Hello,

We sell small toys online and want a mini quadcopter, a ready-to-fly toy drone for living rooms. We expect to sell 500,000 a year, mostly as gifts and to first-time pilots.

It travels fully assembled in our existing letterbox carton. The tray pocket is 70 mm square and 22 mm deep, and we can't change it. The drone has to arrive switched off and unbroken. The target weight is 12 g, ready to fly. It should hover for 5 minutes on a charge and be lively enough to flip. The pilot must be able to tell nose from tail across a room.

Beginners crash. It should survive falls of 1.5 m onto a hard floor and keep flying. Most returns in this category are for damaged propellers, so a customer must be able to replace one at home without tools and see which one goes where.

It has to work with two things we already stock. One is our 2.4 GHz handset, with a reach of 20 m. The other is our USB charging lead, which contains the charger for a single 3.7 V lithium cell, delivers 0.16 A and ends in a two-pin PicoBlade plug at 1.25 mm pitch.

It will be used indoors and dry, at room temperature. It must pass EN 71-1 and EN 62115 as a toy, and the battery needs its UN 38.3 report or the carriers will refuse it.

Production goes to a plastics moulder with a small electronics line. Its tools open in one direction, without slides, and it can't count on filling broad housing walls under 0.9 mm.

Please come back to us with a design we can take into tooling.

Kind regards

## Design

**What the brief asks of the aircraft**

I design for 13 g, because the 12 g target looks tight with 0.9 mm walls.

- Hover: 0.013 kg x 9.81 / 4 = 32 mN per rotor.
- Flip: half as much again, or 19.5 g of lift in all.
- Fall: 0.013 x 9.81 x 1.5 = 0.19 J. If it stops in 1 mm, the mean force is about 190 N. A 1.3 g motor's share is 19 N.

**1. Rotors that fit the tray**

The motors stand on a 32 mm square and carry 30 mm propellers. The tips pass 2 mm apart and sweep 62 mm, which leaves 4 mm to each wall of the pocket. Propellers of 34 mm on a 36 mm square would need less power, but they would sweep the full 70 mm and a dropped parcel would load their tips.

Guard rings lose too. Two 0.9 mm walls don't fit with clearance in a 2 mm tip gap. With the motors moved apart for them, four rings 33 mm across and 2 mm high would add 4 x 104 x 0.9 x 2 mm³ of ABS, about 0.8 g. The blades stay unguarded, with blunt 0.2 mm edges. A child's eyes need more: a guard round each rotor's outer side, where the pocket leaves room. It adds about 0.5 g (two thirds of those rings) plus stays, which uses up the margin in hover and flip.

**2. Direct drive**

Each propeller sits on the 0.8 mm shaft of a bought 6 x 12 mm coreless motor. A reducer would add gears and shafts to every corner.

- Torque: I estimate 0.11 mN m at 36,000 rpm in hover and 0.2 flat out, against 0.25 rated.
- Lift: I estimate 20 to 26 g from all four, so the low end barely covers a flip at 13 g and falls short with guards.
- Bearings: two sintered bronze sleeves, 7.6 mm between centres, guide each shaft.

Diagonal rotors turn the same way and the two diagonals turn against each other, so the torques cancel.

**3. The circuit board is the frame**

The board is X-shaped FR4, 1.0 mm thick, with a ring round each motor. The shells hold the motors and clamp the board, which stiffens them. Even if the board took a rotor's full 64 mN alone, on a 7.8 mm lever to the screw hole, where 4.4 mm of width remains, that would be 0.5 N mm / 0.73 mm³ = 0.7 MPa.

A separate moulded frame of the same 690 mm² at 0.9 mm would add 0.65 g, and the mass is already tight.

**4. The height budget**

From the floor: 1.0 mm of foot, 1.0 mm for the leads under the motor, 12 mm of motor, 2.2 mm to the hub and 5.2 mm of hub make 21.4 mm. The blades' lowest edges run about 3.5 mm above the tops of the canopy's collars.

**5. Five minutes from one pouch**

In hover the motors take 3.3 W, or 0.9 A at 3.7 V, and the electronics 0.04 A. With 80 % of 100 mAh used, that gives 0.08 / 0.94 = 0.085 h, or 5.1 minutes. An 80 mAh cell would give 4.1.

The 100 mAh pouch is rated 3 A steady, against 2.8 A at full throttle on a full cell. Four stalled motors would draw 4 x 1.7 = 6.8 A, above its 6 A burst limit, so the controller ramps them up.

The cell lies under the board, in the depth that the motors need anyway. Double-sided foam, 1.5 mm thick and squeezed to 1.1 mm, fixes it to the board and presses it on the bay's floor. That floor is closed, because vents would let something pointed reach the pouch.

A 6 mm pouch may swell by 0.6 mm. Parts 0.6 mm high over its flat top would leave the foam and the swelling only 0.5 mm to share. So those 13 x 11 mm of the board's underside carry no parts, which go on the upper face under the dome, and foam and swelling have the full 1.1 mm.

**6. Motors held without glue**

Glue would mean two million bonds a year and motors that can't be changed. Instead, V ribs on a 5.9 mm circle grip the 6.0 mm can at both ends, with six in the canopy and four in the lower shell. The can seats on a shoulder in the canopy, which takes the thrust.

A ledge in the lower shell sits 0.3 mm below the motor, so a long motor doesn't hold the shells off the board. In a hard landing on the legs it catches the motor: 19 N on about 2.3 mm² is 8 MPa, against about 40 MPa for ABS. On its back the drone lands on the hubs, whose shafts press the motors onto the same ledges. A motor whose hub lands doesn't load its ledge with its own 19 N. The rest of the 190 N makes about 12 MPa when shared by four, but about 74 on one hub, nearly twice what ABS bears. So the ledges need more area, to be worked out before tools are cut. The board's 6.3 mm rings stand clear, so the shells alone set the motor's position.

**7. Closing the shells at the tips and the middle**

Four 1.2 x 4 mm screws clamp shell, board and canopy, with 2.4 mm of each in its boss. They sit 14.8 mm from the centre, while the pods reach 27 mm, so screws alone would let the tips gape. A clasp at each tip hooks 0.2 mm over a lip on the canopy. It also holds the stack shut while the screws go in.

The clasps' posts spring from slots 1 mm below the rim, which lengthens them. I estimate 1.65 % strain as they pass the lip, still to be tested.

**8. Shells from tools without slides**

Both shells are ABS with a general wall of 0.95 mm, and both part on the rim. The clasps' windows, lead slots and notches are formed where steel shuts on steel, at 3 degrees. At this volume moulding is the plain choice, and it makes ribs, bosses and clasps in one shot.

**9. Propellers a customer can change**

They are nylon, which fills a thin blade, and they are meant to push on and pull off by hand. Clockwise ones have a dot under each blade, and the two legs that take them have a dot in the sole.

**10. Switch, socket, lights and wires**

- The slide switch is rated 0.3 A, so it can't carry the motors. At ON it feeds the electronics with 40 mA. At OFF it joins the cell to the charging socket, and pull-downs hold the motors off.
- Its knob lies more than 9 mm inside the line across the pods, where the tray can't push it.
- An LED outboard of each motor shines through a notch in the lower shell, blue in front and red behind.
- Each motor's two leads rise beside its inner rib to pads on the arm. Red and blue mean clockwise, white and black anticlockwise.
- The antenna, a quarter wave of wire, curls under the dome.

**Making**

- Board: etched with four copper layers, populated on both faces, then routed from its panel.
- Canopy, lower shell, propellers: injection moulded.
- Foam: cut on a steel-rule die.
- Bought: motors, cell with protection board, socket, switch, screws.

**Assembly**

1. Populate and test the board, with switch and socket, and solder on the antenna.
2. Set the canopy on the board and lay both upside down in a nest.
3. Press in the motors, like colours on each diagonal, and solder their leads.
4. Solder the cell's leads with the switch off, stick on the foam and fold the cell onto the board.
5. Press on the lower shell until the clasps catch, then drive the screws.
6. Turn it over and push on the propellers, dotted ones to dotted legs.
7. Pair, calibrate and test hover and charging.

For repair, pull off the propellers, take out the screws, free the clasps and unsolder the cell or motor.

**Check against the brief**

- Pocket 70 x 70 x 22 mm: met, 62 mm over the blades, about 65 mm with guards, and 21.4 mm high. The 0.6 mm to spare in height holds only with the propellers pushed fully home.
- 12 g: missed, at about 13 g (motors 5.2, cell 2.7, populated board 1.8, shells 2.9, the rest 0.5). Saving that gram in the shells would need walls near 0.6 mm. To the buyer: are over 13.5 g with guards, and about 4.8 minutes of hover, acceptable?
- Hover 5 minutes: 5.1 by calculation without guards. With their 0.5 g it is 5.1 x (13 / 13.5)^1.5 = 4.8, and the stays take it lower: a narrow miss, to be tested. It takes a slightly larger cell and bay to mend, unless the buyer agrees to less.
- Flip, 20 m reach, 1.5 m falls, parcel damage: to be tested. With guards a flip needs at least 1.5 x 13.5 = 20.3 g of lift, above the low estimate. If the measured lift is less, propellers or motors must change. For the falls, the motors' ledges must be enlarged first.
- Nose from tail: lights provided, legibility to be tested.
- Propeller change without tools: push-on hubs provided, pull-off force to be tested. Seeing which goes where: dots provided, but they are small and either kind still fits any shaft, so to be tested with customers.
- Handset: 2.4 GHz radio fitted, pairing to be tested.
- Charging lead: matching two-pin socket fitted, polarity to be tested with the stocked lead. Its 0.16 A charges 100 mAh at 1.6 C, where many pouches allow only 1 C, so the cell's supplier must confirm that rate or the cell must change.
- Arrives off: knob sheltered, to be tested in the parcel trial.
- EN 71-1, EN 62115: missed. The blades have no guards, and the motors have neither fuses nor a cut-off. The pouch lies in a closed bay, and its warmth in flight is to be measured. All else in both standards is to be tested.
- UN 38.3: the report must come with the bought cell.
- No slides: met by the tool layout for the shells as drawn. The guards stand outside the rim, so their parting is still to be checked.
- 500,000 a year: the processes suit it, output to be tested.
- Broad walls of 0.9 mm: met at 0.95. The canopy's collars thin locally to 0.65 mm and the front of its socket hood to about 0.2 mm, so both need watching at the first shots.

There is no fuse or current sensing yet. The controller must notice a jammed motor by the drop in cell voltage. OFF doesn't disconnect the motors' supply. So each motor needs a self-resetting fuse that carries 0.7 A but opens at a stall's 1.7 A, and OFF must cut their common supply through a transistor, at some cost in lift. Whether the fuse holds at full throttle on a warm board, and opens on a nearly empty cell, where a stall draws less, is to be tested. Fuse and transistor must also be chosen so that the voltage they drop leaves enough lift for a flip.

The guards still need their stays worked out. These must clear the blades and the clasps, outlast a 1.5 m fall and come out of a tool without slides.

Guards, fuses, cut-off and larger ledges aren't in the model that follows. They must be before tools are cut, and the buyer must have answered on weight and hover by then.

design.py (build123d, millimetres) builds the pieces and their assembly, and ends with product, the parts list, where each made piece names the folder of its shop programs. Its other words: bodies: what moves as one, the first standing still; joins: how the copies of a body hold; joints: a tree, each at 0 in the pose drawn; holds_by: the pair that keeps a setting, or hand, or load; stops: copies that meet at the end of a range; cables: drawn only; order: each copy with the way it comes from, and how far; show: about six seconds of the product at work; yearly: how many are made in a year; spec: the ratings, loads, sizes and flows of such a product; drives: what moves each axis; balances: it walks, flies, swims or balances.

FILE: design.py
"""Nano quadcopter: an X-shaped circuit board between two moulded shells, with four coreless motors."""

import functools
import math
from bisect import bisect_left
from itertools import accumulate

from build123d import *


# Airframe. The nose points to +y; socket and switch are at the tail.
ROTOR_PITCH = 32
ARM = ROTOR_PITCH / math.sqrt(2)  # centre to a rotor's axis
DIAGONALS = (45, 135, 225, 315)
WAIST = 10  # centre to the middle of a concave edge
EDGE_R = 15
POD_R = 4.6
NOSE_REACH, NOSE_W, NOSE_SPREAD = 5, 2.5, 45  # blunt nose on each ring, which a clasp passes freely; its flanks leave the ring at this angle
SCREW_PITCH = 21
SCREW_ARM = SCREW_PITCH / math.sqrt(2)
WALL = 0.95
DRAFT, SHUT_OFF = 1, 3  # degrees: on plastic, and where the mould's steel shuts on steel

# Board
BOARD_Z, BOARD_T = 9.1, 1.0
BOARD_TOP = BOARD_Z + BOARD_T
RING_BORE = 6.3  # clear of the motor, which the shells centre
NECK_BLEND = 1
SCREW_CLEAR = 1.5

# Canopy, heights from its rim
DOME_H, DOME_TAPER = 4.6, 12
SKIRT_MID, SKIRT_TOP, SKIRT_ROUND = (4.48, 1.3), (4.15, 2.5), 0.8  # (radius, height)
STEP_H, STEP_ROUND, POD_BLEND = 2.9, 0.6, 0.8
COLLAR_R, COLLAR_TOP_R, COLLAR_H, COLLAR_HOLE, COLLAR_ROUND = 3.75, 3.65, 4.8, 4.2, 0.5
COLLAR_HOLE_ROUND, COLLAR_HOLE_DEPTH = 0.3, 0.4
COLLAR_BORE, COLLAR_SEAT = 6.1, 1.5
CRUSH_D, CRUSH_R, CRUSH_LEAD = 5.9, 0.6, 0.6  # V ribs in each collar and each cage grip the motor can at both ends
COLLAR_RIBS, COLLAR_GRIP = 6, 2.3
LIP_REACH, LIP_H = 5.3, 0.6  # the nose that a clasp catches
HOOD_W, HOOD_H, HOOD_BACK, HOOD_PROUD, HOOD_DRAFT, HOOD_ROUND = 6.7, 4.6, -4, 0.1, 4, 0.8
HOOD_BROW, HOOD_RAMP, HOOD_DROP, HOOD_BLEND = -9.35, -5.3, 0.65, 0.4  # the roof falls to the front from the brow, and into the dome from the ramp
PORT_W, PORT_H, PORT_BACK, PORT_PLAY = 4.45, 3.55, -5.5, 0.15
EAR_SPAN, EAR_W, EAR_Y, EAR_H, EAR_ROUND = 9, 1.8, -8.5, 3.45, 0.6  # they cover the socket's wings
BOSS_D, BOSS_RIB, PILOT_D, PILOT_DEPTH = 2.8, 0.9, 0.95, 2.8

# Lower shell, heights from the floor
TUB_DEPTH, TUB_TAPER = 6, 3
BAY_L, BAY_W = 18.9, 16.9
BAY_Z, BAY_FLOOR, BAY_DRAFT, BAY_CORNER, BAY_ROUND = 1, 1, 2, 1.1, 0.5  # the floor is closed, so that nothing pointed reaches the pouch
BOWL_MID, BOWL_FOOT, BOWL_TIP = (4.42, 7.7), (3.8, 6.3), (0, 5.4)  # (radius, height)
BOWL_ROUND, BAY_BLEND, RIB_BLEND = 0.7, 0.8, 0.4
CAGE_BORE, CAGE_SPAN, CAGE_RIB, CAGE_ROUND, CAGE_TOP = 6.1, 8.5, 2, 0.7, 8.4  # the bore at the ledge; it widens upward
CAGE_GRIP = 4
FOOT_T, FOOT_ROUND, LEDGE_R = 1.0, 0.4, 2.6
LEDGE_PLAY = 0.3  # under the motor, so that a long one doesn't hold the shells off the board
CLASP_SHIFT, CLASP_BARB, CLASP_PLAY = 0.6, 0.2, 0.2  # a clasp curves round a centre this far outboard of its motor
CLASP_IN = LIP_REACH - CLASP_BARB - CLASP_SHIFT
CLASP_OUT = CLASP_IN + WALL
CLASP_SPREAD, CLASP_POST_W, CLASP_ROUND, CLASP_CORNER = 41.5, 1.05, 0.6, 0.25  # each post stands this many degrees off the arm's line
CLASP_CORBEL, CLASP_KNEE = 1.3, 1
CLASP_ROOT, CLASP_GAP, CLASP_ROOT_ROUND = BOARD_Z - 1, 0.7, 0.32
CLASP_CATCH, CLASP_TOP = BOARD_TOP + LIP_H + CLASP_PLAY, 12.15
CLASP_LEAD_W, CLASP_LEAD_H = CLASP_BARB + 0.15, 0.55
LED_NOTCH_W, LED_NOTCH_H = 2.6, 1.0  # clears an 0603 LED
SWITCH_NOTCH_W, SWITCH_NOTCH_H = 7.1, 1.6
TAB_RELIEF_W, TAB_RELIEF_H, TAB_RELIEF_Y = 8.5, 0.5, -10.05  # inside the rim, over the switch's soldered front tabs
WELL_D, WELL_SEAT, BULKHEAD_T = 2.6, 0.6, 4.2  # the seat leaves two diameters of thread for the boss
LEAD_SLOT_W, LEAD_SLOT_REACH, LEAD_OFFSET = 0.9, 3.55, 1.55  # the leads' way up beside the inner rib; it flares toward the rim to catch them
SENSE_DOT_D, SENSE_DOT_H, SENSE_DOT_ROW = 0.8, 0.2, 2  # a dot under each clockwise blade, and in the sole of each leg that takes such a propeller

# Propeller. Rows are (radius, leading edge, trailing edge, pitch angle, thickness).
HUB_D, HUB_H, HUB_Z, HUB_FLAT = 3, 5.2, 16.2, 1.1
HUB_DIMPLE_D, HUB_DIMPLE_H = 0.9, 0.12  # sinks the gate's scar
HUB_BORE, HUB_LANDS, HUB_GRIP = 0.9, 0.75, 2.8  # three flat lands grip the shaft and yield into the corners between them
BLADE_Z, BLADE_DROOP, BLADE_EDGE, BLADE_CAMBER = 3.1, 1.2, 0.2, 0.04
BLADE = [(1.0, 0.9, -0.9, 22, 0.75), (2.6, 1.2, -1.3, 20, 0.7), (4.4, 1.55, -1.85, 17, 0.7), (6.2, 1.85, -2.25, 15, 0.7), (8, 2.05, -2.45, 13, 0.7), (9.8, 2.1, -2.45, 12, 0.7),
         (11.5, 2.0, -2.25, 11, 0.65), (13, 1.7, -1.85, 10, 0.55), (14.1, 1.3, -1.35, 10, 0.45), (14.7, 0.85, -0.85, 10, 0.35), (15, 0.35, -0.35, 10, 0.25)]

# Motor, size 612. Heights from the underside of its end cap
MOTOR_D, MOTOR_L, MOTOR_Z = 6, 12, 2
CAN_T, CAN_ROUND, CAP_LIP, CAP_H, CAP_FLOOR = 0.25, 0.3, 0.5, 2, 0.6
CRIMP_W, CRIMP_H = 0.8, 0.3
SHAFT_D, SHAFT_OUT = 0.8, 5
TUBE_D, TUBE_BORE, TUBE_Z = 2, 1.6, 3.2
BUSH_L, BUSH_PLAY = 1.2, 0.03
MAGNET_D, MAGNET_Z, MAGNET_L = 4.3, 3.6, 6
COIL_D, COIL_BORE, COIL_Z, COIL_L = 5.2, 4.6, 2.3, 8.7
COMMUTATOR_D, COMMUTATOR_Z, DISC_T = 1.4, 0.9, 0.6
BRUSH_T, BRUSH_H, BRUSH_L, BRUSH_Z, BRUSH_PAST, BRUSH_POST = 0.1, 0.5, 2.1, 1.1, 0.5, 0.7

# Cell, size 601515, at its largest: 2 longer over its protection strip and tape. It lies on the bay's floor, 1.1 under the board.
CELL_L, CELL_W, CELL_T, CELL_SIDE_ROUND, CELL_END_ROUND = 17, 15, 6, 2, 1
TAB_L, TAB_W, TAB_Z, TAB_T, TAPE_T = 2, 12, 1.5, 2.5, 0.1  # the taped end with its protection strip
CELL_Z = BAY_Z + BAY_FLOOR

# Insulator: soft foam tape, sticky on both faces, drawn at its free thickness. It fixes the cell to the board and presses it on the floor.
# The board carries no parts over the pouch's flat top, which leaves the foam and the cell's swelling the full 1.1.
INSULATOR_L, INSULATOR_W, INSULATOR_T, INSULATOR_ROUND = CELL_L - TAB_L, 14, 1.5, 1

# Charging socket: PicoBlade 53261 pattern, surface mounted by 2 pins at 1.25 mm and a nail in each wing
SOCKET_W, SOCKET_H, SOCKET_L, SOCKET_WALL, SOCKET_DEPTH, SOCKET_Y = 4.25, 3.4, 4.2, 0.35, 3.1, -9.9
SOCKET_RAIL, SOCKET_RAIL_Z, SOCKET_SLIT, SOCKET_ROOF = 0.3, 2.1, 0.3, 0.2
WING_SPAN, WING_Y, WING_L, WING_H = 7.65, 1, 2.2, 2  # from the mouth
NAIL_X, NAIL_W, NAIL_Y, NAIL_L, NAIL_T = 3.1, 1, 0.6, 2.6, 0.25
PIN_PITCH, PIN_W, PIN_Z, PIN_L = 1.25, 0.32, 1.3, 2.3
PIN_TAIL = 1  # its foot behind the housing

# Slide switch: PCM12 pattern, with two locating pegs and four corner tabs
SWITCH_L, SWITCH_W, SWITCH_H, SWITCH_Y, SWITCH_FRAME = 6.7, 2.6, 1.4, -9.75, 0.15
PEG_PITCH, PEG_Y, PEG_D, PEG_L, PEG_HOLE = 3, 1.27, 0.75, 0.5, 0.9  # from the switch's front
SWITCH_TAB_SPAN, SWITCH_TAB_W = 7.7, 0.4
SLIDER_W, SLIDER_H, SLIDER_OUT, SLIDER_TRAVEL = 1.3, 1.05, 1.5, 1.5
CARRIAGE_L, CARRIAGE_W, CARRIAGE_Y = 3, 1.2, 1.2
SWITCH_PINS, SWITCH_PIN_W, SWITCH_PIN_L = (-2.25, -0.75, 2.25), 0.4, 1.1

# Screw: blunt pan head tapping screw for plastics, locked with a dab of silicone on its tip
SCREW_D, SCREW_L, SCREW_HEAD_D, SCREW_HEAD_H = 1.2, 4, 2.3, 1
RECESS_L, RECESS_W = 1.4, 0.3

# Wires and their pads on the board
LEAD_D, LEAD_BEND, MOTOR_PAD_ARM, MOTOR_PAD_OFFSET = 0.4, 1.2, 18, 1
LED_ARM = ARM + 4
CELL_LEAD_D, CELL_LEAD_RISE, CELL_PLUS_PAD, CELL_MINUS_PAD = 0.9, 1.8, (8.6, 7), (6.4, -8)
ANTENNA_D, ANTENNA_PAD, ANTENNA_R, ANTENNA_Z = 0.6, (-8.6, -4), 5.8, 2.2

# Rotors: (name, direction of the arm, sense from above: 1 is anticlockwise, angle of the blades)
ROTORS = [("front right", 45, 1, 52), ("front left", 135, -1, -55), ("rear left", 225, 1, 40), ("rear right", 315, -1, -52)]

ON_BASE = (Align.CENTER, Align.CENTER, Align.MIN)


def corners(reach):
    """The four places on the diagonals, each with its x pointing outward."""
    return PolarLocations(reach, 4, start_angle=45)


def polar(radius, degrees):
    return radius * math.cos(math.radians(degrees)), radius * math.sin(math.radians(degrees))


def rise(height, degrees):
    return height * math.tan(math.radians(degrees))


def last_inside(inside, limit):
    """The largest distance up to limit that is still inside."""
    low, high = 0, limit
    for _ in range(30):
        middle = (low + high) / 2
        low, high = (middle, high) if inside(middle) else (low, middle)
    return low


@functools.cache
def body(height, taper, wall=0, levels=24, steps=7):
    """The X-shaped swell of a shell, lofted through level outlines from its rim at z = 0 to its crown; with a wall, the room inside.
    A negative height hangs down. The lower the taper, the sooner the arms thin out toward the pods."""
    centres = [polar(WAIST + EDGE_R, a) for a in DIAGONALS]

    def inset(along, across):
        """How far a point of an arm lies inside the four concave edges, blended where they meet. The arm ends inside its pod."""
        gaps = [math.dist((along, across), c) - EDGE_R - wall for c in centres]
        if min(gaps) <= 0:
            return -1
        return sum(g**-2 for g in gaps) ** -0.5 * (1 - (math.hypot(along, across) / (ARM + 1)) ** taper) - max(along - ARM + POD_R - 1, 0) ** 2 / 12

    def reach(depth):
        return last_inside(lambda u: inset(u, 0) > depth, ARM + 1)

    def level(z, depth):
        waist = last_inside(lambda u: inset(u, u) > depth, WAIST)
        stations = [waist + (reach(depth) - waist) * math.sin(math.pi / 2 * k / steps) for k in range(1, steps)]
        flank = [(s, last_inside(lambda u: inset(s, u) > depth, s)) for s in stations]
        arm = [(waist, -waist), *((s, -t) for s, t in flank), (reach(depth), 0), *flank[::-1]]
        points = [Vector(s, t, z).rotate(Axis.Z, a) for a in DIAGONALS for s, t in arm]
        return Face(Wire([Edge.make_spline(points, periodic=True, parameters=list(range(len(points) + 1)))]))

    rows = [(f * (height - math.copysign(1.05 * wall, height)), (inset(0, 0) - 0.03) * (0.1 + 0.9 * f) ** 3) for f in (k / 600 for k in range(601))]
    ridge = [(reach(depth), 3 * z) for z, depth in rows]
    run = [0, *accumulate(math.dist(a, b) for a, b in zip(ridge, ridge[1:]))]
    with BuildPart() as swell:
        loft([level(*rows[bisect_left(run, run[-1] * k / levels - 1e-9)]) for k in range(levels + 1)])
    return swell.part


def nose(reach):
    """The blunt nose of a ring, pointing along x. Its front has the curve of the clasp that passes it."""
    x, y = polar(POD_R - 0.05, NOSE_SPREAD)
    corner = CLASP_SHIFT + math.sqrt((reach - CLASP_SHIFT) ** 2 - (NOSE_W / 2) ** 2)
    with BuildSketch() as outline:
        with BuildLine():
            Polyline((corner, NOSE_W / 2), (x, y), (0, 0), (x, -y), (corner, -NOSE_W / 2))
            ThreePointArc((corner, -NOSE_W / 2), (reach, 0), (corner, NOSE_W / 2))
        make_face()
    return outline.sketch


def make_board():
    with BuildPart() as board:
        with BuildSketch() as outline:
            Rectangle(ROTOR_PITCH, ROTOR_PITCH)
            with PolarLocations(WAIST + EDGE_R, 4):
                Circle(EDGE_R, mode=Mode.SUBTRACT)
            with corners(ARM):
                Circle(POD_R)
            fillet([v for v in outline.vertices() if math.hypot(v.X, v.Y) < ARM], NECK_BLEND)
            with corners(ARM):
                add(nose(NOSE_REACH))
                Circle(RING_BORE / 2, mode=Mode.SUBTRACT)
            with corners(SCREW_ARM):
                Circle(SCREW_CLEAR / 2, mode=Mode.SUBTRACT)
            with Locations((0, SWITCH_Y + PEG_Y)), GridLocations(PEG_PITCH, 0, 2, 1):
                Circle(PEG_HOLE / 2, mode=Mode.SUBTRACT)
        extrude(amount=BOARD_T)
    return board.part


def seam(part, older, rim):
    """The edges in which the last feature meets what was there, apart from those in the rim's plane."""
    return [e for e in new_edges(*older, combined=part) if abs(e.center().Z - rim) > 0.05]


def canopy_pod():
    """Skirt and stepped collar over one motor, with the rounded mouth of the shaft's opening."""
    mouth, throat = (COLLAR_HOLE / 2 + rise(COLLAR_HOLE_DEPTH, SHUT_OFF), COLLAR_H), (COLLAR_HOLE / 2, COLLAR_H - COLLAR_HOLE_DEPTH)
    with BuildPart() as pod:
        with BuildSketch(Plane.XZ) as profile:
            with BuildLine():
                ThreePointArc((POD_R, 0), SKIRT_MID, SKIRT_TOP)
                Polyline(SKIRT_TOP, (COLLAR_R, STEP_H), (COLLAR_TOP_R, COLLAR_H), mouth, throat, (0, throat[1]), (0, 0), (POD_R, 0))
            make_face()
            for corner, radius in (((COLLAR_TOP_R, COLLAR_H), COLLAR_ROUND), (SKIRT_TOP, SKIRT_ROUND), ((COLLAR_R, STEP_H), STEP_ROUND), (mouth, COLLAR_HOLE_ROUND)):
                fillet(profile.vertices().sort_by_distance((*corner, 0))[0], radius)
        revolve(axis=Axis.Z)
    return pod.part


def socket_hood():
    """The hood over the socket, before its front is trimmed to the tail's edge."""
    front = -WAIST - 1
    with BuildPart() as hood:
        with BuildSketch(Plane.YZ) as profile:
            Polygon((front, 0), (HOOD_BACK, 0), (HOOD_BACK, HOOD_H - HOOD_DROP), (HOOD_RAMP, HOOD_H), (HOOD_BROW, HOOD_H), (front, HOOD_H - 2.2 * HOOD_DROP), align=None)
            fillet(profile.vertices().group_by(Axis.Y)[-1], 2 * HOOD_ROUND)
        extrude(amount=HOOD_W / 2, both=True)
        draft(hood.faces().filter_by(Axis.X), Plane.XY, HOOD_DRAFT)
        fillet([e for e in hood.edges() if e.center().Z > HOOD_H / 2 and abs(e.center().X) > HOOD_W / 4], HOOD_ROUND)
    return hood.part


def hood_ears():
    with BuildPart() as ears:
        with BuildSketch(Plane.XY.offset(EAR_H / 2)):
            with Locations((0, EAR_Y)):
                SlotOverall(EAR_SPAN, EAR_W)
        extrude(amount=EAR_H / 2, taper=HOOD_DRAFT)
        fillet(ears.edges().group_by(Axis.Z)[-1], EAR_ROUND)
    return ears.part


@functools.cache
def canopy_skin():
    """The canopy's outside as one solid: dome, hood, four pods, and the lips that the clasps catch."""
    with BuildPart() as lip:
        extrude(nose(LIP_REACH), amount=LIP_H, taper=3 * DRAFT)
    with BuildPart() as skin:
        dome = add(body(DOME_H, DOME_TAPER))
        hood = add(socket_hood())
        fillet(seam(skin.part, (dome, hood), 0), HOOD_BLEND)
        with Locations((0, -WAIST - EDGE_R, 0)):
            Cone(EDGE_R - HOOD_PROUD, EDGE_R - HOOD_PROUD + rise(DOME_H, DRAFT), DOME_H, align=ON_BASE, mode=Mode.SUBTRACT)
        add(hood_ears())
        arms = skin.part
        with corners(ARM):
            pods = add(canopy_pod())
        fillet(seam(skin.part, (arms, pods), 0), POD_BLEND)
        with corners(ARM):
            add(lip.part)
    return skin.part


def crush_rib(seat, length, wall):
    """A V rib on +x that grips a motor from the height of its seat over that length, and then leads out to a wall of that radius."""
    end = seat + length
    with BuildPart() as rib:
        for crest, z in ((CRUSH_D / 2, seat), (CRUSH_D / 2 + rise(abs(length), DRAFT / 4), end), (wall + 0.05, end + math.copysign(CRUSH_LEAD, length))):
            with BuildSketch(Plane.XY.offset(z)):
                with Locations((crest + CRUSH_R, 0)):
                    RegularPolygon(CRUSH_R, 3, rotation=180)
        loft(ruled=True)
    return rib.part


def canopy_seat():
    """The room for a motor's top: a funnel, the ribbed bore, the shoulder that takes the thrust, and the shaft's opening."""
    shoulder, top = MOTOR_Z + MOTOR_L - BOARD_TOP, COLLAR_H - COLLAR_HOLE_DEPTH
    grip, belly = (COLLAR_BORE / 2, shoulder - COLLAR_SEAT), (SKIRT_MID[0] - WALL - 0.1, 1.2)
    rib = crush_rib(shoulder, -COLLAR_GRIP, belly[0] + 0.1)
    with BuildPart() as seat:
        with BuildSketch(Plane.XZ):
            with BuildLine():
                ThreePointArc((POD_R - WALL, -0.5), belly, grip)
                Polyline(grip, (COLLAR_BORE / 2, shoulder), (COLLAR_HOLE / 2 + rise(top - shoulder, SHUT_OFF), shoulder), (COLLAR_HOLE / 2, top), (0, top), (0, -0.5), (POD_R - WALL, -0.5))
            make_face()
        revolve(axis=Axis.Z)
        with PolarLocations(0, COLLAR_RIBS, start_angle=180 / COLLAR_RIBS):
            add(rib, mode=Mode.SUBTRACT)
    return seat.part


def canopy_boss():
    """A screw boss, tied to both walls of its arm."""
    with BuildPart() as boss:
        with BuildSketch():
            Circle(BOSS_D / 2)
            Rectangle(BOSS_RIB, 2 * POD_R)
        extrude(amount=COLLAR_H, taper=-DRAFT)
    return boss.part


@functools.cache
def canopy_room():
    with BuildPart() as room:
        add(body(DOME_H, DOME_TAPER, WALL))
        with corners(SCREW_ARM):
            add(canopy_boss(), mode=Mode.SUBTRACT)
            Cylinder(PILOT_D / 2, PILOT_DEPTH, align=ON_BASE)
            Cone(SCREW_D / 2 + 0.05, PILOT_D / 2, 0.3, align=ON_BASE)
        with corners(ARM):
            add(canopy_seat())
        with BuildSketch(Plane.XY.offset(PORT_H)):
            with Locations((0, PORT_BACK)):
                Rectangle(PORT_W, WAIST + PORT_BACK + 1, align=(Align.CENTER, Align.MAX))
        extrude(amount=-PORT_H - 0.5, taper=-SHUT_OFF)
        for front, height in ((WING_Y, WING_H), (NAIL_Y - PORT_PLAY, 2 * NAIL_T)):
            with BuildSketch(Plane.XY.offset(height + PORT_PLAY)):
                with Locations((0, SOCKET_Y + front - PORT_PLAY)):
                    Rectangle(WING_SPAN + 2 * PORT_PLAY, SOCKET_L - front, align=(Align.CENTER, Align.MIN))
            extrude(amount=-height - 0.5, taper=-SHUT_OFF)
    return room.part


def make_canopy():
    with BuildPart() as canopy:
        add(canopy_skin())
        add(canopy_room(), mode=Mode.SUBTRACT)
    return canopy.part


def clasp_wedge(flank, radius):
    """The wedge between two like flanks, rounded at the top. A flank's corners are (offset outward from a post's centre line, height), from below."""
    far = 4 * CLASP_OUT
    with BuildPart() as wedge:
        with BuildSketch(Plane.YZ.rotated((0, 0, CLASP_SPREAD))) as section:
            Polygon((-far, flank[0][1]), *flank, (-far, flank[-1][1]), align=None)
            fillet(section.vertices().sort_by_distance((*flank[-1], 0))[0], radius)
        extrude(amount=far / 2, both=True)
        mirror(about=Plane.XZ, mode=Mode.INTERSECT)
    return wedge.part


def clasp_opening():
    """What lies between a clasp's posts and under its bar."""
    return clasp_wedge([(rise(BOARD_Z - z, SHUT_OFF) - CLASP_POST_W / 2, z) for z in (BOWL_FOOT[1], CLASP_CATCH)], CLASP_CORNER)


def clasp_envelope():
    """What lies between the outer flanks of a clasp's posts; it is widest at the rim."""
    return clasp_wedge([(CLASP_POST_W / 2 - rise(abs(BOARD_Z - z), SHUT_OFF), z) for z in (BOWL_FOOT[1], BOARD_Z, CLASP_TOP)], CLASP_ROUND)


def clasp_gap():
    """The section of the slot between a post and the bowl, with its round root, and of the room behind the bar, with its lead-in."""
    foot = CLASP_IN - rise(CLASP_TOP - CLASP_LEAD_H - CLASP_ROOT, DRAFT / 2)
    back = foot - CLASP_GAP
    with BuildSketch() as gap:
        Polygon((back, CLASP_ROOT), (foot, CLASP_ROOT), (CLASP_IN, CLASP_TOP - CLASP_LEAD_H), (CLASP_IN + CLASP_LEAD_W, CLASP_TOP), (back - rise(CLASP_TOP - CLASP_ROOT, SHUT_OFF), CLASP_TOP), align=None)
        fillet(gap.vertices().group_by(Axis.Y)[0], CLASP_ROOT_ROUND)
    return gap.sketch


def clasp_sweep(section):
    """A section swept round a clasp's centre, as far as the posts' outer flanks, less the opening."""
    with BuildPart() as swept:
        with BuildSketch(Plane.XZ.rotated((0, 0, -90))):
            add(section)
        revolve(axis=Axis.Z, revolution_arc=180)
        add(clasp_envelope(), mode=Mode.INTERSECT)
        add(clasp_opening(), mode=Mode.SUBTRACT)
    return swept.part


def clasp():
    """A loop on two posts, which stand on corbels of the bowl; its bar has a lead-in and snaps over the canopy's lip."""
    inner, middle, belly = CAGE_BORE / 2, CLASP_IN - CLASP_GAP / 2, CLASP_OUT + rise(CLASP_TOP - BOARD_Z, DRAFT / 2)
    knee = (belly - rise(BOARD_Z - CLASP_ROOT, SHUT_OFF), CLASP_ROOT - 0.2)
    with BuildSketch() as section:
        Polygon((inner, CLASP_ROOT - CLASP_CORBEL), (inner + 0.4, CLASP_ROOT - CLASP_CORBEL), knee, (belly, BOARD_Z), (CLASP_OUT, CLASP_TOP), (middle, CLASP_TOP), (middle, CLASP_ROOT + CLASP_ROOT_ROUND),
                (inner, CLASP_ROOT + CLASP_ROOT_ROUND), align=None)
        fillet(section.vertices().sort_by_distance((*knee, 0))[0], CLASP_KNEE)
        add(clasp_gap(), mode=Mode.SUBTRACT)
    return clasp_sweep(section.sketch)


def bowl():
    with BuildPart() as part:
        with BuildSketch(Plane.XZ) as profile:
            with BuildLine():
                ThreePointArc((POD_R, BOARD_Z), BOWL_MID, BOWL_FOOT)
                Polyline(BOWL_FOOT, BOWL_TIP, (0, BOARD_Z), (POD_R, BOARD_Z))
            make_face()
            fillet(profile.vertices().sort_by_distance((*BOWL_FOOT, 0))[0], BOWL_ROUND)
        revolve(axis=Axis.Z)
    return part.part


def cage():
    """Four ribs and their cross-shaped foot, before the motor's bore is cut."""
    with BuildPart() as part:
        with BuildSketch(Plane.XY.offset(CAGE_TOP)) as cross:
            Rectangle(CAGE_SPAN, CAGE_RIB)
            Rectangle(CAGE_RIB, CAGE_SPAN)
            fillet(cross.vertices(), CAGE_ROUND)
        extrude(amount=-CAGE_TOP, taper=DRAFT)
        fillet(part.edges().group_by(Axis.Z)[0], FOOT_ROUND)
    return part.part


def cell_bay():
    with BuildPart() as bay:
        with BuildSketch(Plane.XY.offset(BAY_Z)):
            RectangleRounded(BAY_L, BAY_W, BAY_CORNER)
        extrude(amount=BOARD_Z - 1 - BAY_Z, taper=-BAY_DRAFT)
        fillet(bay.edges().group_by(Axis.Z)[0], BAY_ROUND)
    return bay.part


@functools.cache
def lower_skin():
    """The lower shell's outside as one solid: tub, cell bay, bowls, cages and clasps, with the screw wells that open downward."""
    with BuildPart() as skin:
        with Locations((0, 0, BOARD_Z)):
            add(body(-TUB_DEPTH, TUB_TAPER))
        for feature, places, blend in ((cell_bay(), Locations((0, 0)), BAY_BLEND), (bowl(), corners(ARM), POD_BLEND), (cage(), corners(ARM), RIB_BLEND)):
            before = skin.part
            with places:
                added = add(feature)
            fillet(seam(skin.part, (before, added), BOARD_Z), blend)
        with corners(ARM + CLASP_SHIFT):
            add(clasp())
        with corners(SCREW_ARM):
            Cone(WELL_D / 2 + rise(BOARD_Z - WELL_SEAT, DRAFT), WELL_D / 2, BOARD_Z - WELL_SEAT, align=ON_BASE, mode=Mode.SUBTRACT)
            Cylinder(SCREW_CLEAR / 2, BOARD_Z, align=ON_BASE, mode=Mode.SUBTRACT)
        with Locations(*[polar(ARM, a) for _, a, sense, _ in ROTORS if sense < 0]):
            Cone(SENSE_DOT_D / 2, SENSE_DOT_D / 3, SENSE_DOT_H, align=ON_BASE, mode=Mode.SUBTRACT)
    return skin.part


def leg_room():
    """The motor's bore with its ledge, ribs and funnel, two slots for the leads, the notch for the LED, and the slots that free the clasp's posts."""
    bore, ledge = CAGE_BORE / 2, MOTOR_Z - LEDGE_PLAY
    throat = (bore + rise(BOWL_FOOT[1] - ledge, SHUT_OFF), BOWL_FOOT[1])
    funnel = (throat[0] + rise(CLASP_ROOT - throat[1], DRAFT), CLASP_ROOT - 0.2)
    rib, gaps = crush_rib(ledge, LEDGE_PLAY + CAGE_GRIP, throat[0]), clasp_sweep(clasp_gap())
    with BuildPart() as room:
        with BuildSketch(Plane.XZ):
            Polygon((0, FOOT_T), (LEDGE_R, FOOT_T), (LEDGE_R + rise(ledge - FOOT_T, 2 * SHUT_OFF), ledge), (bore, ledge), throat, funnel, (POD_R - WALL, BOARD_Z + 0.5), (0, BOARD_Z + 0.5), align=None)
        revolve(axis=Axis.Z)
        with PolarLocations(0, 4):
            add(rib, mode=Mode.SUBTRACT)
        with BuildSketch(Plane.XY.offset(BOWL_FOOT[1] - 0.7)):
            with GridLocations(0, 2 * LEAD_OFFSET, 1, 2):
                RectangleRounded(LEAD_SLOT_REACH, LEAD_SLOT_W, 0.4, align=(Align.MAX, Align.CENTER))
        extrude(amount=BOARD_Z - BOWL_FOOT[1] + 0.9, taper=-SHUT_OFF)
        with BuildSketch(Plane.XY.offset(BOARD_Z - LED_NOTCH_H)):
            Rectangle(POD_R, LED_NOTCH_W, align=(Align.MIN, Align.CENTER))
        extrude(amount=LED_NOTCH_H + 0.4, taper=-SHUT_OFF)
        with Locations((CLASP_SHIFT, 0)):
            add(gaps)
    return room.part


@functools.cache
def lower_room():
    spread = 2 * (rise(BAY_FLOOR, BAY_DRAFT) - WALL)
    with BuildPart() as bulkhead:
        with BuildSketch(Plane.XY.offset(BOARD_Z)):
            Rectangle(BULKHEAD_T, 2 * POD_R)
        extrude(amount=CELL_Z - BOARD_Z, taper=-DRAFT)
    with BuildPart() as bay:
        with BuildSketch(Plane.XY.offset(CELL_Z)):
            RectangleRounded(BAY_L + spread, BAY_W + spread, BAY_CORNER / 2)
        extrude(amount=BOARD_Z + 0.5 - CELL_Z, taper=-BAY_DRAFT)
        fillet(bay.edges().group_by(Axis.Z)[0], BAY_ROUND / 2)
    with BuildPart() as room:
        with Locations((0, 0, BOARD_Z)):
            add(body(-TUB_DEPTH, TUB_TAPER, WALL))
        with corners(SCREW_ARM):
            add(bulkhead.part, mode=Mode.SUBTRACT)
        add(bay.part)
        with corners(ARM):
            add(leg_room())
        for width, height, front in ((SWITCH_NOTCH_W, SWITCH_NOTCH_H, -WAIST - 1), (TAB_RELIEF_W, TAB_RELIEF_H, TAB_RELIEF_Y)):
            with BuildSketch(Plane.XY.offset(BOARD_Z - height)):
                with Locations((0, front)):
                    Rectangle(width, SWITCH_W + 1, align=(Align.CENTER, Align.MIN))
            extrude(amount=height + 0.4, taper=-SHUT_OFF)
    return room.part


def make_lower_shell():
    with BuildPart() as shell:
        add(lower_skin())
        add(lower_room(), mode=Mode.SUBTRACT)
    return shell.part


def camber_line(row, share):
    """The point of a blade's middle surface at that share of the chord, from the trailing edge."""
    radius, lead, trail, pitch, _ = row
    y = trail + (lead - trail) * share
    return Vector(radius, y, BLADE_Z - rise(radius, BLADE_DROOP) + rise(y, pitch) + BLADE_CAMBER * (lead - trail) * (4 * share * (1 - share) - 0.5))


def blade_section(row):
    shares, thickness = (0, 0.5, 1), (BLADE_EDGE, row[4], BLADE_EDGE)
    upper, lower = ([camber_line(row, s) + Vector(0, 0, side * t / 2) for s, t in zip(shares, thickness)] for side in (1, -1))
    return Face(Wire([Edge.make_spline(upper), Edge.make_line(upper[-1], lower[-1]), Edge.make_spline(lower[::-1]), Edge.make_line(lower[0], upper[0])]))


def make_propeller_ccw():
    with BuildPart() as blade:
        loft([blade_section(row) for row in BLADE])
    dome = HUB_H - HUB_D / 2 + 0.1
    with BuildPart() as propeller:
        with BuildSketch(Plane.YZ):
            with BuildLine():
                Polyline((HUB_FLAT / 2, HUB_H), (0, HUB_H), (0, 0), (HUB_D / 2 - rise(dome, DRAFT / 2), 0), (HUB_D / 2, dome))
                TangentArc((HUB_D / 2, dome), (HUB_FLAT / 2, HUB_H), tangent=(-0.02, 1))
            make_face()
        revolve(axis=Axis.Z)
        with PolarLocations(0, 2):
            add(blade.part)
        with BuildSketch():
            Circle(HUB_BORE / 2)
            RegularPolygon(HUB_LANDS / 2, 3, major_radius=False, mode=Mode.INTERSECT)
        extrude(amount=HUB_GRIP, mode=Mode.SUBTRACT)
        Cone(HUB_BORE / 2 + 0.15, HUB_LANDS / 2 - 0.05, 0.4, align=ON_BASE, mode=Mode.SUBTRACT)
        with Locations((0, 0, HUB_H - HUB_DIMPLE_H)):
            Cone(HUB_DIMPLE_D / 2 - HUB_DIMPLE_H, HUB_DIMPLE_D / 2, HUB_DIMPLE_H, align=ON_BASE, mode=Mode.SUBTRACT)
    return propeller.part


def make_propeller_cw():
    row = BLADE[SENSE_DOT_ROW]
    x, y, z = camber_line(row, 0.5)
    with BuildPart() as propeller:
        add(mirror(make_propeller_ccw(), Plane.XZ, mode=Mode.PRIVATE))
        with PolarLocations(0, 2), Locations((x, -y, z)):
            Cone(SENSE_DOT_D / 3, SENSE_DOT_D / 2, row[4] / 2 + SENSE_DOT_H, align=(Align.CENTER, Align.CENTER, Align.MAX))
    return propeller.part


def sleeve(outer, inner, z, length):
    with BuildPart() as part:
        with BuildSketch(Plane.XY.offset(z)):
            Circle(outer / 2)
            Circle(inner / 2, mode=Mode.SUBTRACT)
        extrude(amount=length)
    return part.part


def make_motor_can():
    with BuildPart() as can:
        with Locations((0, 0, CAP_LIP)):
            Cylinder(MOTOR_D / 2, MOTOR_L - CAP_LIP, align=ON_BASE)
        fillet(can.edges().group_by(Axis.Z)[-1], CAN_ROUND)
        Cylinder(MOTOR_D / 2 - CAN_T, MOTOR_L - CAN_T, align=ON_BASE, mode=Mode.SUBTRACT)
        add(sleeve(TUBE_D + 2 * CAN_T, TUBE_D, MOTOR_L - BUSH_L, BUSH_L))
        Cylinder(TUBE_D / 2, MOTOR_L, align=ON_BASE, mode=Mode.SUBTRACT)
        with corners(MOTOR_D / 2):
            Box(4 * CAN_T, CRIMP_W, CAP_LIP + CRIMP_H, align=ON_BASE, mode=Mode.SUBTRACT)
    return can.part


def make_motor_end_cap():
    """Its floor is the shaft's thrust bearing; two posts carry the brushes."""
    with BuildPart() as cap:
        Cylinder(MOTOR_D / 2, CAP_LIP, align=ON_BASE)
        Cylinder(MOTOR_D / 2 - CAN_T, CAP_H, align=ON_BASE)
        with Locations((0, 0, CAP_FLOOR)):
            Cylinder(COIL_BORE / 2, CAP_H, align=ON_BASE, mode=Mode.SUBTRACT)
        with PolarLocations(0, 2):
            with Locations((BRUSH_L - BRUSH_PAST, (COMMUTATOR_D + BRUSH_T) / 2, CAP_FLOOR)):
                Box(BRUSH_POST, BRUSH_POST, CAP_H - CAP_FLOOR, align=(Align.MIN, Align.CENTER, Align.MIN))
    return cap.part


def make_motor_brush():
    with BuildPart() as brush:
        with Locations((-BRUSH_PAST, COMMUTATOR_D / 2, BRUSH_Z)):
            Box(BRUSH_L, BRUSH_T, BRUSH_H, align=Align.MIN)
    return brush.part


def make_motor_tube():
    return sleeve(TUBE_D, TUBE_BORE, TUBE_Z, MOTOR_L - TUBE_Z)


def make_motor_bearing():
    return sleeve(TUBE_BORE, SHAFT_D + BUSH_PLAY, 0, BUSH_L)


def make_motor_magnet():
    return sleeve(MAGNET_D, TUBE_D, MAGNET_Z, MAGNET_L)


def make_motor_winding():
    return sleeve(COIL_D, COIL_BORE, COIL_Z, COIL_L)


def make_motor_commutator():
    with BuildPart() as commutator:
        add(sleeve(COMMUTATOR_D, SHAFT_D, COMMUTATOR_Z, COIL_Z - COMMUTATOR_Z))
        add(sleeve(COIL_BORE, SHAFT_D, COIL_Z, DISC_T))
    return commutator.part


def make_motor_shaft():
    with BuildPart() as shaft:
        with Locations((0, 0, CAP_FLOOR)):
            Cylinder(SHAFT_D / 2, MOTOR_L + SHAFT_OUT - CAP_FLOOR, align=ON_BASE)
        chamfer(shaft.edges().filter_by(GeomType.CIRCLE), SHAFT_D / 8)
    return shaft.part


def make_cell():
    """The pouch; its sealed end with the protection strip points to +x."""
    with BuildPart() as cell:
        with Locations((-TAB_L / 2, 0, 0)):
            Box(CELL_L - TAB_L, CELL_W, CELL_T, align=ON_BASE)
        fillet(cell.edges().filter_by(Axis.X), CELL_SIDE_ROUND)
        fillet([e for end in cell.faces().filter_by(Axis.X) for e in end.edges()], CELL_END_ROUND)
        with Locations((CELL_L / 2 - TAPE_T, 0, TAB_Z + TAPE_T)):
            Box(TAB_L, TAB_W - 2 * TAPE_T, TAB_T - 2 * TAPE_T, align=(Align.MAX, Align.CENTER, Align.MIN))
    return cell.part


def make_tab_tape():
    with BuildPart() as tape:
        with Locations((CELL_L / 2 - TAB_L, 0, TAB_Z)):
            Box(TAB_L, TAB_W, TAB_T, align=(Align.MIN, Align.CENTER, Align.MIN))
        offset(amount=-TAPE_T, openings=tape.faces().sort_by(Axis.X)[0])
    return tape.part


def make_insulator():
    with BuildPart() as sheet:
        with BuildSketch():
            RectangleRounded(INSULATOR_L, INSULATOR_W, INSULATOR_ROUND)
        extrude(amount=INSULATOR_T)
    return sheet.part


FROM_MOUTH = (Align.CENTER, Align.MIN, Align.MIN)  # the socket stands on z = 0, with its mouth at y = 0


def make_socket_pin():
    """Its leg comes out at the back and bends down to a foot on the board."""
    tip, back, toe = SOCKET_DEPTH - PIN_L, SOCKET_L + PIN_W, SOCKET_L + PIN_TAIL
    with BuildPart() as pin:
        with BuildSketch(Plane.YZ):
            Polygon((tip, PIN_Z), (SOCKET_L, PIN_Z), (SOCKET_L, 0), (toe, 0), (toe, PIN_W), (back, PIN_W), (back, PIN_Z + PIN_W), (tip, PIN_Z + PIN_W), align=None)
        extrude(amount=PIN_W / 2, both=True)
    return pin.part


def make_socket_nail():
    """A foot with a blade that is pressed up into the housing's wing."""
    with BuildPart() as nail:
        with Locations((0, NAIL_Y)):
            Box(NAIL_W, NAIL_L, NAIL_T, align=FROM_MOUTH)
        with Locations((0, WING_Y + SOCKET_WALL)):
            Box(NAIL_T, WING_L - 2 * SOCKET_WALL, WING_H - SOCKET_WALL, align=FROM_MOUTH)
    return nail.part


def make_socket_housing():
    """Two rails and a slit key the plug."""
    with BuildPart() as housing:
        Box(SOCKET_W, SOCKET_L, SOCKET_H, align=FROM_MOUTH)
        with Locations((0, WING_Y)):
            Box(WING_SPAN, WING_L, WING_H, align=FROM_MOUTH)
        with GridLocations(2 * NAIL_X, 0, 2, 1):
            add(make_socket_nail(), mode=Mode.SUBTRACT)
        with Locations((0, 0, SOCKET_WALL)):
            Box(SOCKET_W - 2 * (SOCKET_WALL + SOCKET_RAIL), SOCKET_DEPTH, SOCKET_H - SOCKET_WALL - SOCKET_ROOF, align=FROM_MOUTH, mode=Mode.SUBTRACT)
            Box(SOCKET_W - 2 * SOCKET_WALL, SOCKET_DEPTH, SOCKET_RAIL_Z, align=FROM_MOUTH, mode=Mode.SUBTRACT)
        Box(SOCKET_SLIT, SOCKET_DEPTH, SOCKET_WALL, align=FROM_MOUTH, mode=Mode.SUBTRACT)
        with Locations((0, SOCKET_DEPTH / 2, 0)):
            Box(PIN_PITCH, SOCKET_DEPTH / 2, SOCKET_WALL, align=FROM_MOUTH, mode=Mode.SUBTRACT)
        with GridLocations(PIN_PITCH, 0, 2, 1):
            add(make_socket_pin(), mode=Mode.SUBTRACT)
    return housing.part


HANGING = (Align.CENTER, Align.MIN, Align.MAX)  # the switch hangs under z = 0, with its front at y = 0


def make_switch_body():
    with BuildPart() as part:
        Box(SWITCH_L - 2 * SWITCH_FRAME, SWITCH_W, SWITCH_H - SWITCH_FRAME, align=HANGING)
        with Locations((0, 0, -SWITCH_FRAME + 0.05)):
            Box(SLIDER_W + SLIDER_TRAVEL + 0.1, CARRIAGE_Y, SWITCH_H, align=HANGING, mode=Mode.SUBTRACT)
            with Locations((0, CARRIAGE_Y - 0.05)):
                Box(CARRIAGE_L + SLIDER_TRAVEL, CARRIAGE_W + 0.1, SWITCH_H, align=HANGING, mode=Mode.SUBTRACT)
        with Locations(*[(x, SWITCH_W) for x in SWITCH_PINS]):
            Box(SWITCH_PIN_W, SWITCH_PIN_L, SWITCH_FRAME, align=HANGING)
        with Locations((0, PEG_Y)), GridLocations(PEG_PITCH, 0, 2, 1):
            Cone(PEG_D / 2, PEG_D / 2 - 0.05, PEG_L, align=ON_BASE)
    return part.part


def make_switch_frame():
    with BuildPart() as frame:
        Box(SWITCH_L, SWITCH_W, SWITCH_H, align=HANGING)
        with Locations((0, 0), (0, SWITCH_W - SWITCH_TAB_W)):
            Box(SWITCH_TAB_SPAN, SWITCH_TAB_W, SWITCH_FRAME, align=HANGING)
        Box(SWITCH_L - 2 * SWITCH_FRAME, SWITCH_W, SWITCH_H - SWITCH_FRAME, align=HANGING, mode=Mode.SUBTRACT)
    return frame.part


def make_switch_slider():
    with BuildPart() as slider:
        with Locations((0, -SLIDER_OUT, -SWITCH_FRAME)):
            Box(SLIDER_W, SLIDER_OUT + CARRIAGE_Y, SLIDER_H, align=HANGING)
        fillet(slider.edges().group_by(Axis.Y)[0].filter_by(Axis.Z), SLIDER_W / 6)
        with Locations((0, CARRIAGE_Y, -SWITCH_FRAME)):
            Box(CARRIAGE_L, CARRIAGE_W, SLIDER_H, align=HANGING)
    return slider.part


def make_screw():
    with BuildPart() as screw:
        with BuildSketch(Plane.XZ) as profile:
            Polygon((0, -SCREW_L), (SCREW_D / 3, -SCREW_L), (SCREW_D / 2, SCREW_D / 4 - SCREW_L), (SCREW_D / 2, 0), (SCREW_HEAD_D / 2, 0), (SCREW_HEAD_D / 2, SCREW_HEAD_H), (0, SCREW_HEAD_H), align=None)
            fillet(profile.vertices().group_by(Axis.Y)[-1].sort_by(Axis.X)[-1], SCREW_HEAD_H / 2)
        revolve(axis=Axis.Z)
        for turn in (0, 90):
            with BuildSketch(Plane.XZ.rotated((0, 0, turn))):
                Polygon((-RECESS_L / 2, SCREW_HEAD_H), (0, SCREW_HEAD_H - RECESS_L / 2), (RECESS_L / 2, SCREW_HEAD_H), align=None)
            extrude(amount=RECESS_W / 2, both=True, mode=Mode.SUBTRACT)
    return screw.part


def on_arm(direction, along, across, z):
    """A point or a heading, given along and across the arm of that direction."""
    return [round(v, 3) for v in Vector(along, across, z).rotate(Axis.Z, direction)]


def motor_lead(direction, side, colour):
    """Out of the end cap, up beside the inner rib, through its slot in the bowl and to its pad."""
    across, upright = side * LEAD_OFFSET, ARM - MOTOR_D / 2 - 0.1
    way = [((ARM - 1, across, MOTOR_Z), (-1, 0, -1.2)), ((upright + LEAD_BEND, across, MOTOR_Z - 0.5), (-1, 0, 0)), ((upright, across, MOTOR_Z - 0.5 + LEAD_BEND), (0, 0, 1)),
           ((upright, across, BOARD_Z - 2), (0, 0, 1)), ((MOTOR_PAD_ARM, side * MOTOR_PAD_OFFSET, BOARD_Z - LEAD_D / 2), (-1, -side * 0.2, 0.2))]
    return {"d": LEAD_D, "finish": f"{colour} plastic", "through": [["frame", on_arm(direction, *at), on_arm(direction, *heading)] for at, heading in way]}


def cell_lead(x, pad, colour):
    """From the taped end, along it under the transistor, and up to the pad."""
    way, tape = math.copysign(1, pad[1]), CELL_Z + TAB_Z + TAB_T
    points = [((x, -way * CELL_W / 4, tape), (0, way, 0.7)), ((x, way, tape + 1), (0, way, 0)), ((x, pad[1] - way * CELL_LEAD_RISE, BOARD_Z - 2 * CELL_LEAD_D), (0, way, 0.5)),
              ((*pad, BOARD_Z - CELL_LEAD_D / 4), (pad[0] - x, way * 0.7, 0.9))]
    return {"d": CELL_LEAD_D, "finish": f"{colour} plastic", "through": [["frame", list(at), list(heading)] for at, heading in points]}


def antenna():
    """A quarter wave of wire, curled under the dome."""
    curl = [["frame", [*polar(ANTENNA_R, a), BOARD_TOP + ANTENNA_Z], [*polar(1, a - 90), 0]] for a in (170, 125, 80, 35, -10, -40)]
    return {"d": ANTENNA_D, "finish": "white plastic", "through": [["frame", [*ANTENNA_PAD, BOARD_TOP], [0.5, 0.7, 0.8]], *curl]}

if __name__ == "__main__":
    cw, ccw, screw, pin, nail = make_propeller_cw(), make_propeller_ccw(), make_screw(), make_socket_pin(), make_socket_nail()
    can, cap, brush, tube, bearing, magnet = make_motor_can(), make_motor_end_cap(), make_motor_brush(), make_motor_tube(), make_motor_bearing(), make_motor_magnet()
    shaft, commutator, winding = make_motor_shaft(), make_motor_commutator(), make_motor_winding()
    motors = [Location((*polar(ARM, a), MOTOR_Z), (0, 0, a)) for a in DIAGONALS]
    hubs = [(Location((*polar(ARM, a), HUB_Z), (0, 0, angle)), sense) for _, a, sense, angle in ROTORS]
    assembly = Compound(children=[
        Location((0, 0, BOARD_Z)) * make_board(),  # Board-1
        Location((0, 0, BOARD_TOP)) * make_canopy(),  # Canopy-1
        Location() * make_lower_shell(),  # Lower shell-1
        *[hub * cw for hub, sense in hubs if sense < 0],  # Propeller CW
        *[hub * ccw for hub, sense in hubs if sense > 0],  # Propeller CCW
        *[m * can for m in motors],  # Motor can
        *[m * cap for m in motors],  # Motor end cap
        *[m * Rotation(0, 0, turn) * brush for m in motors for turn in (0, 180)],  # Motor brush
        *[m * tube for m in motors],  # Motor tube
        *[m * Location((0, 0, z)) * bearing for m in motors for z in (TUBE_Z, MOTOR_L - BUSH_L)],  # Motor bearing
        *[m * magnet for m in motors],  # Motor magnet
        *[m * shaft for m in motors],  # Motor shaft
        *[m * commutator for m in motors],  # Motor commutator
        *[m * winding for m in motors],  # Motor winding
        Location((0, 0, CELL_Z)) * make_cell(),  # Cell-1
        Location((0, 0, CELL_Z)) * make_tab_tape(),  # Tab tape-1
        Location(((INSULATOR_L - CELL_L) / 2, 0, CELL_Z + CELL_T)) * make_insulator(),  # Insulator-1
        Location((0, SOCKET_Y, BOARD_TOP)) * make_socket_housing(),  # Charging socket-1
        *[Location((side * PIN_PITCH / 2, SOCKET_Y, BOARD_TOP)) * pin for side in (-1, 1)],  # Socket pin
        *[Location((side * NAIL_X, SOCKET_Y, BOARD_TOP)) * nail for side in (-1, 1)],  # Socket nail
        Location((0, SWITCH_Y, BOARD_Z)) * make_switch_body(),  # Slide switch-1
        Location((0, SWITCH_Y, BOARD_Z)) * make_switch_frame(),  # Switch frame-1
        Location((SLIDER_TRAVEL / 2, SWITCH_Y, BOARD_Z)) * make_switch_slider(),  # Switch slider-1
        *[Location((*polar(SCREW_ARM, a), BOARD_Z - WELL_SEAT), (180, 0, 0)) * screw for a in DIAGONALS],  # Screw
    ])

MOTOR = "coreless DC motor 612, 3.7 V 0.6 A, 50000 rpm, 0.8 mm shaft, with leads"
CELL = "LiPo pouch cell 601515, 3.7 V 100 mAh 30C, 60C in bursts, with protection board and leads"
SOCKET = "PicoBlade socket 1.25 mm 2-pin, right angle, SMD, 1 A"
SWITCH = "slide switch PCM12 SPDT, SMD, 6 V 0.3 A"
PROPELLERS = ["Propeller CCW-1", "Propeller CW-1", "Propeller CCW-2", "Propeller CW-2"]
SOCKET_METAL = ["Socket pin-1", "Socket pin-2", "Socket nail-1", "Socket nail-2"]
UP, DOWN = [0, 0, 1], [0, 0, -1]


def stator(n):
    return [*(f"Motor {part}-{n}" for part in ("can", "end cap", "tube", "magnet")), *(f"Motor {part}-{k}" for part in ("bearing", "brush") for k in (2 * n - 1, 2 * n))]


def rotor(n):
    return [f"Motor {part}-{n}" for part in ("shaft", "commutator", "winding")]


product = {
    "name": "Nano quadcopter",
    "yearly": 500000,
    "pieces": {
        "Board": {"folder": "board", "material": "FR4", "finish": "#8c8468 plastic"},  # the colour of its bare edge; the faces have a red mask
        "Canopy": {"folder": "canopy", "material": "ABS", "finish": "#f5300f plastic"},
        "Lower shell": {"folder": "lower_shell", "material": "ABS", "finish": "white plastic"},
        "Propeller CW": {"folder": "propeller_cw", "material": "PA6", "finish": "white plastic"},
        "Propeller CCW": {"folder": "propeller_ccw", "material": "PA6", "finish": "white plastic"},
        "Insulator": {"folder": "insulator", "material": "foam", "finish": "black rubber"},
        "Motor can": {"bought": MOTOR, "material": "steel", "finish": "nickel", "grams": 0.46},
        "Motor end cap": {"bought": MOTOR, "material": "PA6", "finish": "black plastic", "grams": 0.04},
        "Motor brush": {"bought": MOTOR, "material": "phosphor bronze", "finish": "brass", "grams": 0.001},
        "Motor tube": {"bought": MOTOR, "material": "brass", "finish": "brass", "grams": 0.08},
        "Motor bearing": {"bought": MOTOR, "material": "sintered bronze", "finish": "bronze", "grams": 0.012},
        "Motor magnet": {"bought": MOTOR, "material": "NdFeB", "finish": "nickel", "grams": 0.47},
        "Motor shaft": {"bought": MOTOR, "material": "stainless steel 420", "finish": "stainless steel", "grams": 0.06},
        "Motor commutator": {"bought": MOTOR, "material": "PA6", "finish": "brass", "grams": 0.02},
        "Motor winding": {"bought": MOTOR, "material": "copper", "finish": "copper", "grams": 0.15},
        "Cell": {"bought": CELL, "finish": "aluminium", "grams": 2.7},
        "Tab tape": {"bought": CELL, "material": "polyimide", "finish": "#d99a14 plastic", "grams": 0.02},
        "Charging socket": {"bought": SOCKET, "material": "PA6", "finish": "#ddd3cc plastic", "grams": 0.03},
        "Socket pin": {"bought": SOCKET, "material": "brass", "finish": "tin", "grams": 0.006},
        "Socket nail": {"bought": SOCKET, "material": "brass", "finish": "tin", "grams": 0.01},
        "Slide switch": {"bought": SWITCH, "material": "PA6", "finish": "black plastic", "grams": 0.03},
        "Switch frame": {"bought": SWITCH, "material": "steel", "finish": "nickel", "grams": 0.03},
        "Switch slider": {"bought": SWITCH, "material": "PA6", "finish": "#b98d55 plastic", "grams": 0.01},
        "Screw": {"bought": "TAPPING 1.2x4"},
    },
    "bodies": {"frame": ["Board-1"], "slider": ["Switch slider-1"], **{f"{name} rotor": [*rotor(n), PROPELLERS[n - 1]] for n, (name, *_) in enumerate(ROTORS, 1)}},
    "joins": [
        *([copy, "Board-1", "solder"] for copy in ("Slide switch-1", "Switch frame-1", *SOCKET_METAL)),
        ["Insulator-1", "Cell-1", "glue"],
        ["Insulator-1", "Board-1", "glue"],
        ["Lower shell-1", "Canopy-1", "snap"],
        # Each motor seats on the collar's shoulder, the cage's ledge catches it in a hard landing, and the ribs of both keep it from turning
        *([f"Motor can-{n}", shell, "press"] for n in (1, 2, 3, 4) for shell in ("Canopy-1", "Lower shell-1")),
        *([PROPELLERS[n - 1], f"Motor shaft-{n}", "press"] for n in (1, 2, 3, 4)),
    ],
    "joints": [
        # Each rotor is driven one way only, anticlockwise about its axis as given here
        *({"name": name, "type": "hinge", "on": "frame", "moves": f"{name} rotor", "at": [*polar(ARM, a), HUB_Z], "axis": [0, 0, sense]} for name, a, sense, _ in ROTORS),
        {"name": "power", "type": "slide", "on": "frame", "moves": "slider", "at": [SLIDER_TRAVEL / 2, SWITCH_Y, BOARD_Z - SWITCH_H / 2], "axis": [-1, 0, 0], "range": [0, SLIDER_TRAVEL],
         "holds_by": ["Switch slider-1", "Slide switch-1"]},  # by the bought switch's own detent
    ],
    "stops": [{"joint": "power", "at": end, "between": ["Switch slider-1", "Slide switch-1"]} for end in (0, SLIDER_TRAVEL)],
    # Direct drive, with estimated ratings. A propeller takes about 0.11 mN m at 36,000 rpm in hover and 0.2 flat out, where the four lift 20 to 26 g.
    "drives": [{"joint": name, "by": [f"Motor can-{n}", f"Motor shaft-{n}"], "rated": 0.00025, "peak": 0.0006, "speed": 300000} for n, (name, *_) in enumerate(ROTORS, 1)],
    "balances": True,
    # Rails: VBAT, 3.7 V from the cell, on an inner plane to the four motors; it does not pass the switch. 0.9 A in hover, 2.4 A at full throttle and 2.75 A on a full cell, of the cell's 3 A.
    #   The controller ramps the motors up, so that a start stays under the cell's 6 A burst rating, and stops them when a jammed one drags the cell's voltage down.
    #   VSW, the cell through the slide switch at ON, 40 mA, to the regulator; 3.0 V from the regulator to controller, sensor, radio and LEDs.
    #   At OFF the switch joins the cell to the charging socket instead (4.2 V, 0.16 A); the gates' pull-downs then hold all four motors off.
    #   The charge controller is in the USB lead. The cell's protection board cuts off above 6 A, on overcharge or deep discharge.
    # Motors: each 0.6 A at full throttle and 1.7 A stalled, switched to ground by its own AO3400A (5.7 A) with a flywheel diode, from a timer of the STM32; two leads to the pads on its arm.
    #   The leads' colours give the sense: red and blue clockwise, white and black anticlockwise. There are no brakes or encoders.
    # Sensors: MPU-6050 on I2C and the cell's divider on the ADC, both on the board. Radio: on SPI, with a wire antenna.
    "cables": [
        *(motor_lead(a, side, colour) for _, a, sense, _ in ROTORS for side, colour in zip((1, -1), ("white", "black") if sense > 0 else ("red", "blue"))),
        cell_lead(CELL_L / 2 - 0.5, CELL_PLUS_PAD, "red"),
        cell_lead(CELL_L / 2 - 1.45, CELL_MINUS_PAD, "black"),
        antenna(),
    ],
    # Canopy and board lie upside down in a nest, so that each motor is pressed through its ring onto its shoulder and stands fast while its leads are soldered.
    # The antenna and the leads of motors and cell are soldered to the board at their steps, the cell's while it is folded back
    "order": [
        {"put": ["Board-1"]},
        {"put": ["Slide switch-1", "Switch frame-1", "Switch slider-1"], "from": DOWN, "travel": 5},
        {"put": ["Charging socket-1", *SOCKET_METAL], "from": UP, "travel": 5},
        {"put": ["Canopy-1"], "from": UP, "travel": 12},
        *({"put": stator(n) + rotor(n), "from": DOWN, "travel": 15} for n in (1, 2, 3, 4)),
        {"group": "battery", "steps": [{"put": ["Cell-1", "Tab tape-1"]}, {"put": ["Insulator-1"], "from": UP, "travel": 5}]},
        {"put": ["@battery"], "from": DOWN, "travel": 10},
        {"put": ["Lower shell-1"], "from": DOWN, "travel": 15},
        {"put": [f"Screw-{n}" for n in (1, 2, 3, 4)], "from": DOWN, "travel": 15},
        {"put": PROPELLERS, "from": UP, "travel": 6},
    ],
    "show": [
        {"move": {"power": SLIDER_TRAVEL}, "seconds": 0.6},
        {"light": True, "seconds": 0.6},
        {"move": {name: 720 for name, *_ in ROTORS}, "seconds": 1.5},
        {"move": {name: 4320 for name, *_ in ROTORS}, "seconds": 3.5, "steady": True},
    ],
    "spec": {"grams": 12, "size": [None, None, 22], "volts": 3.7, "watts": 3.3, "run_hours": 0.09},  # power and time in hover
}
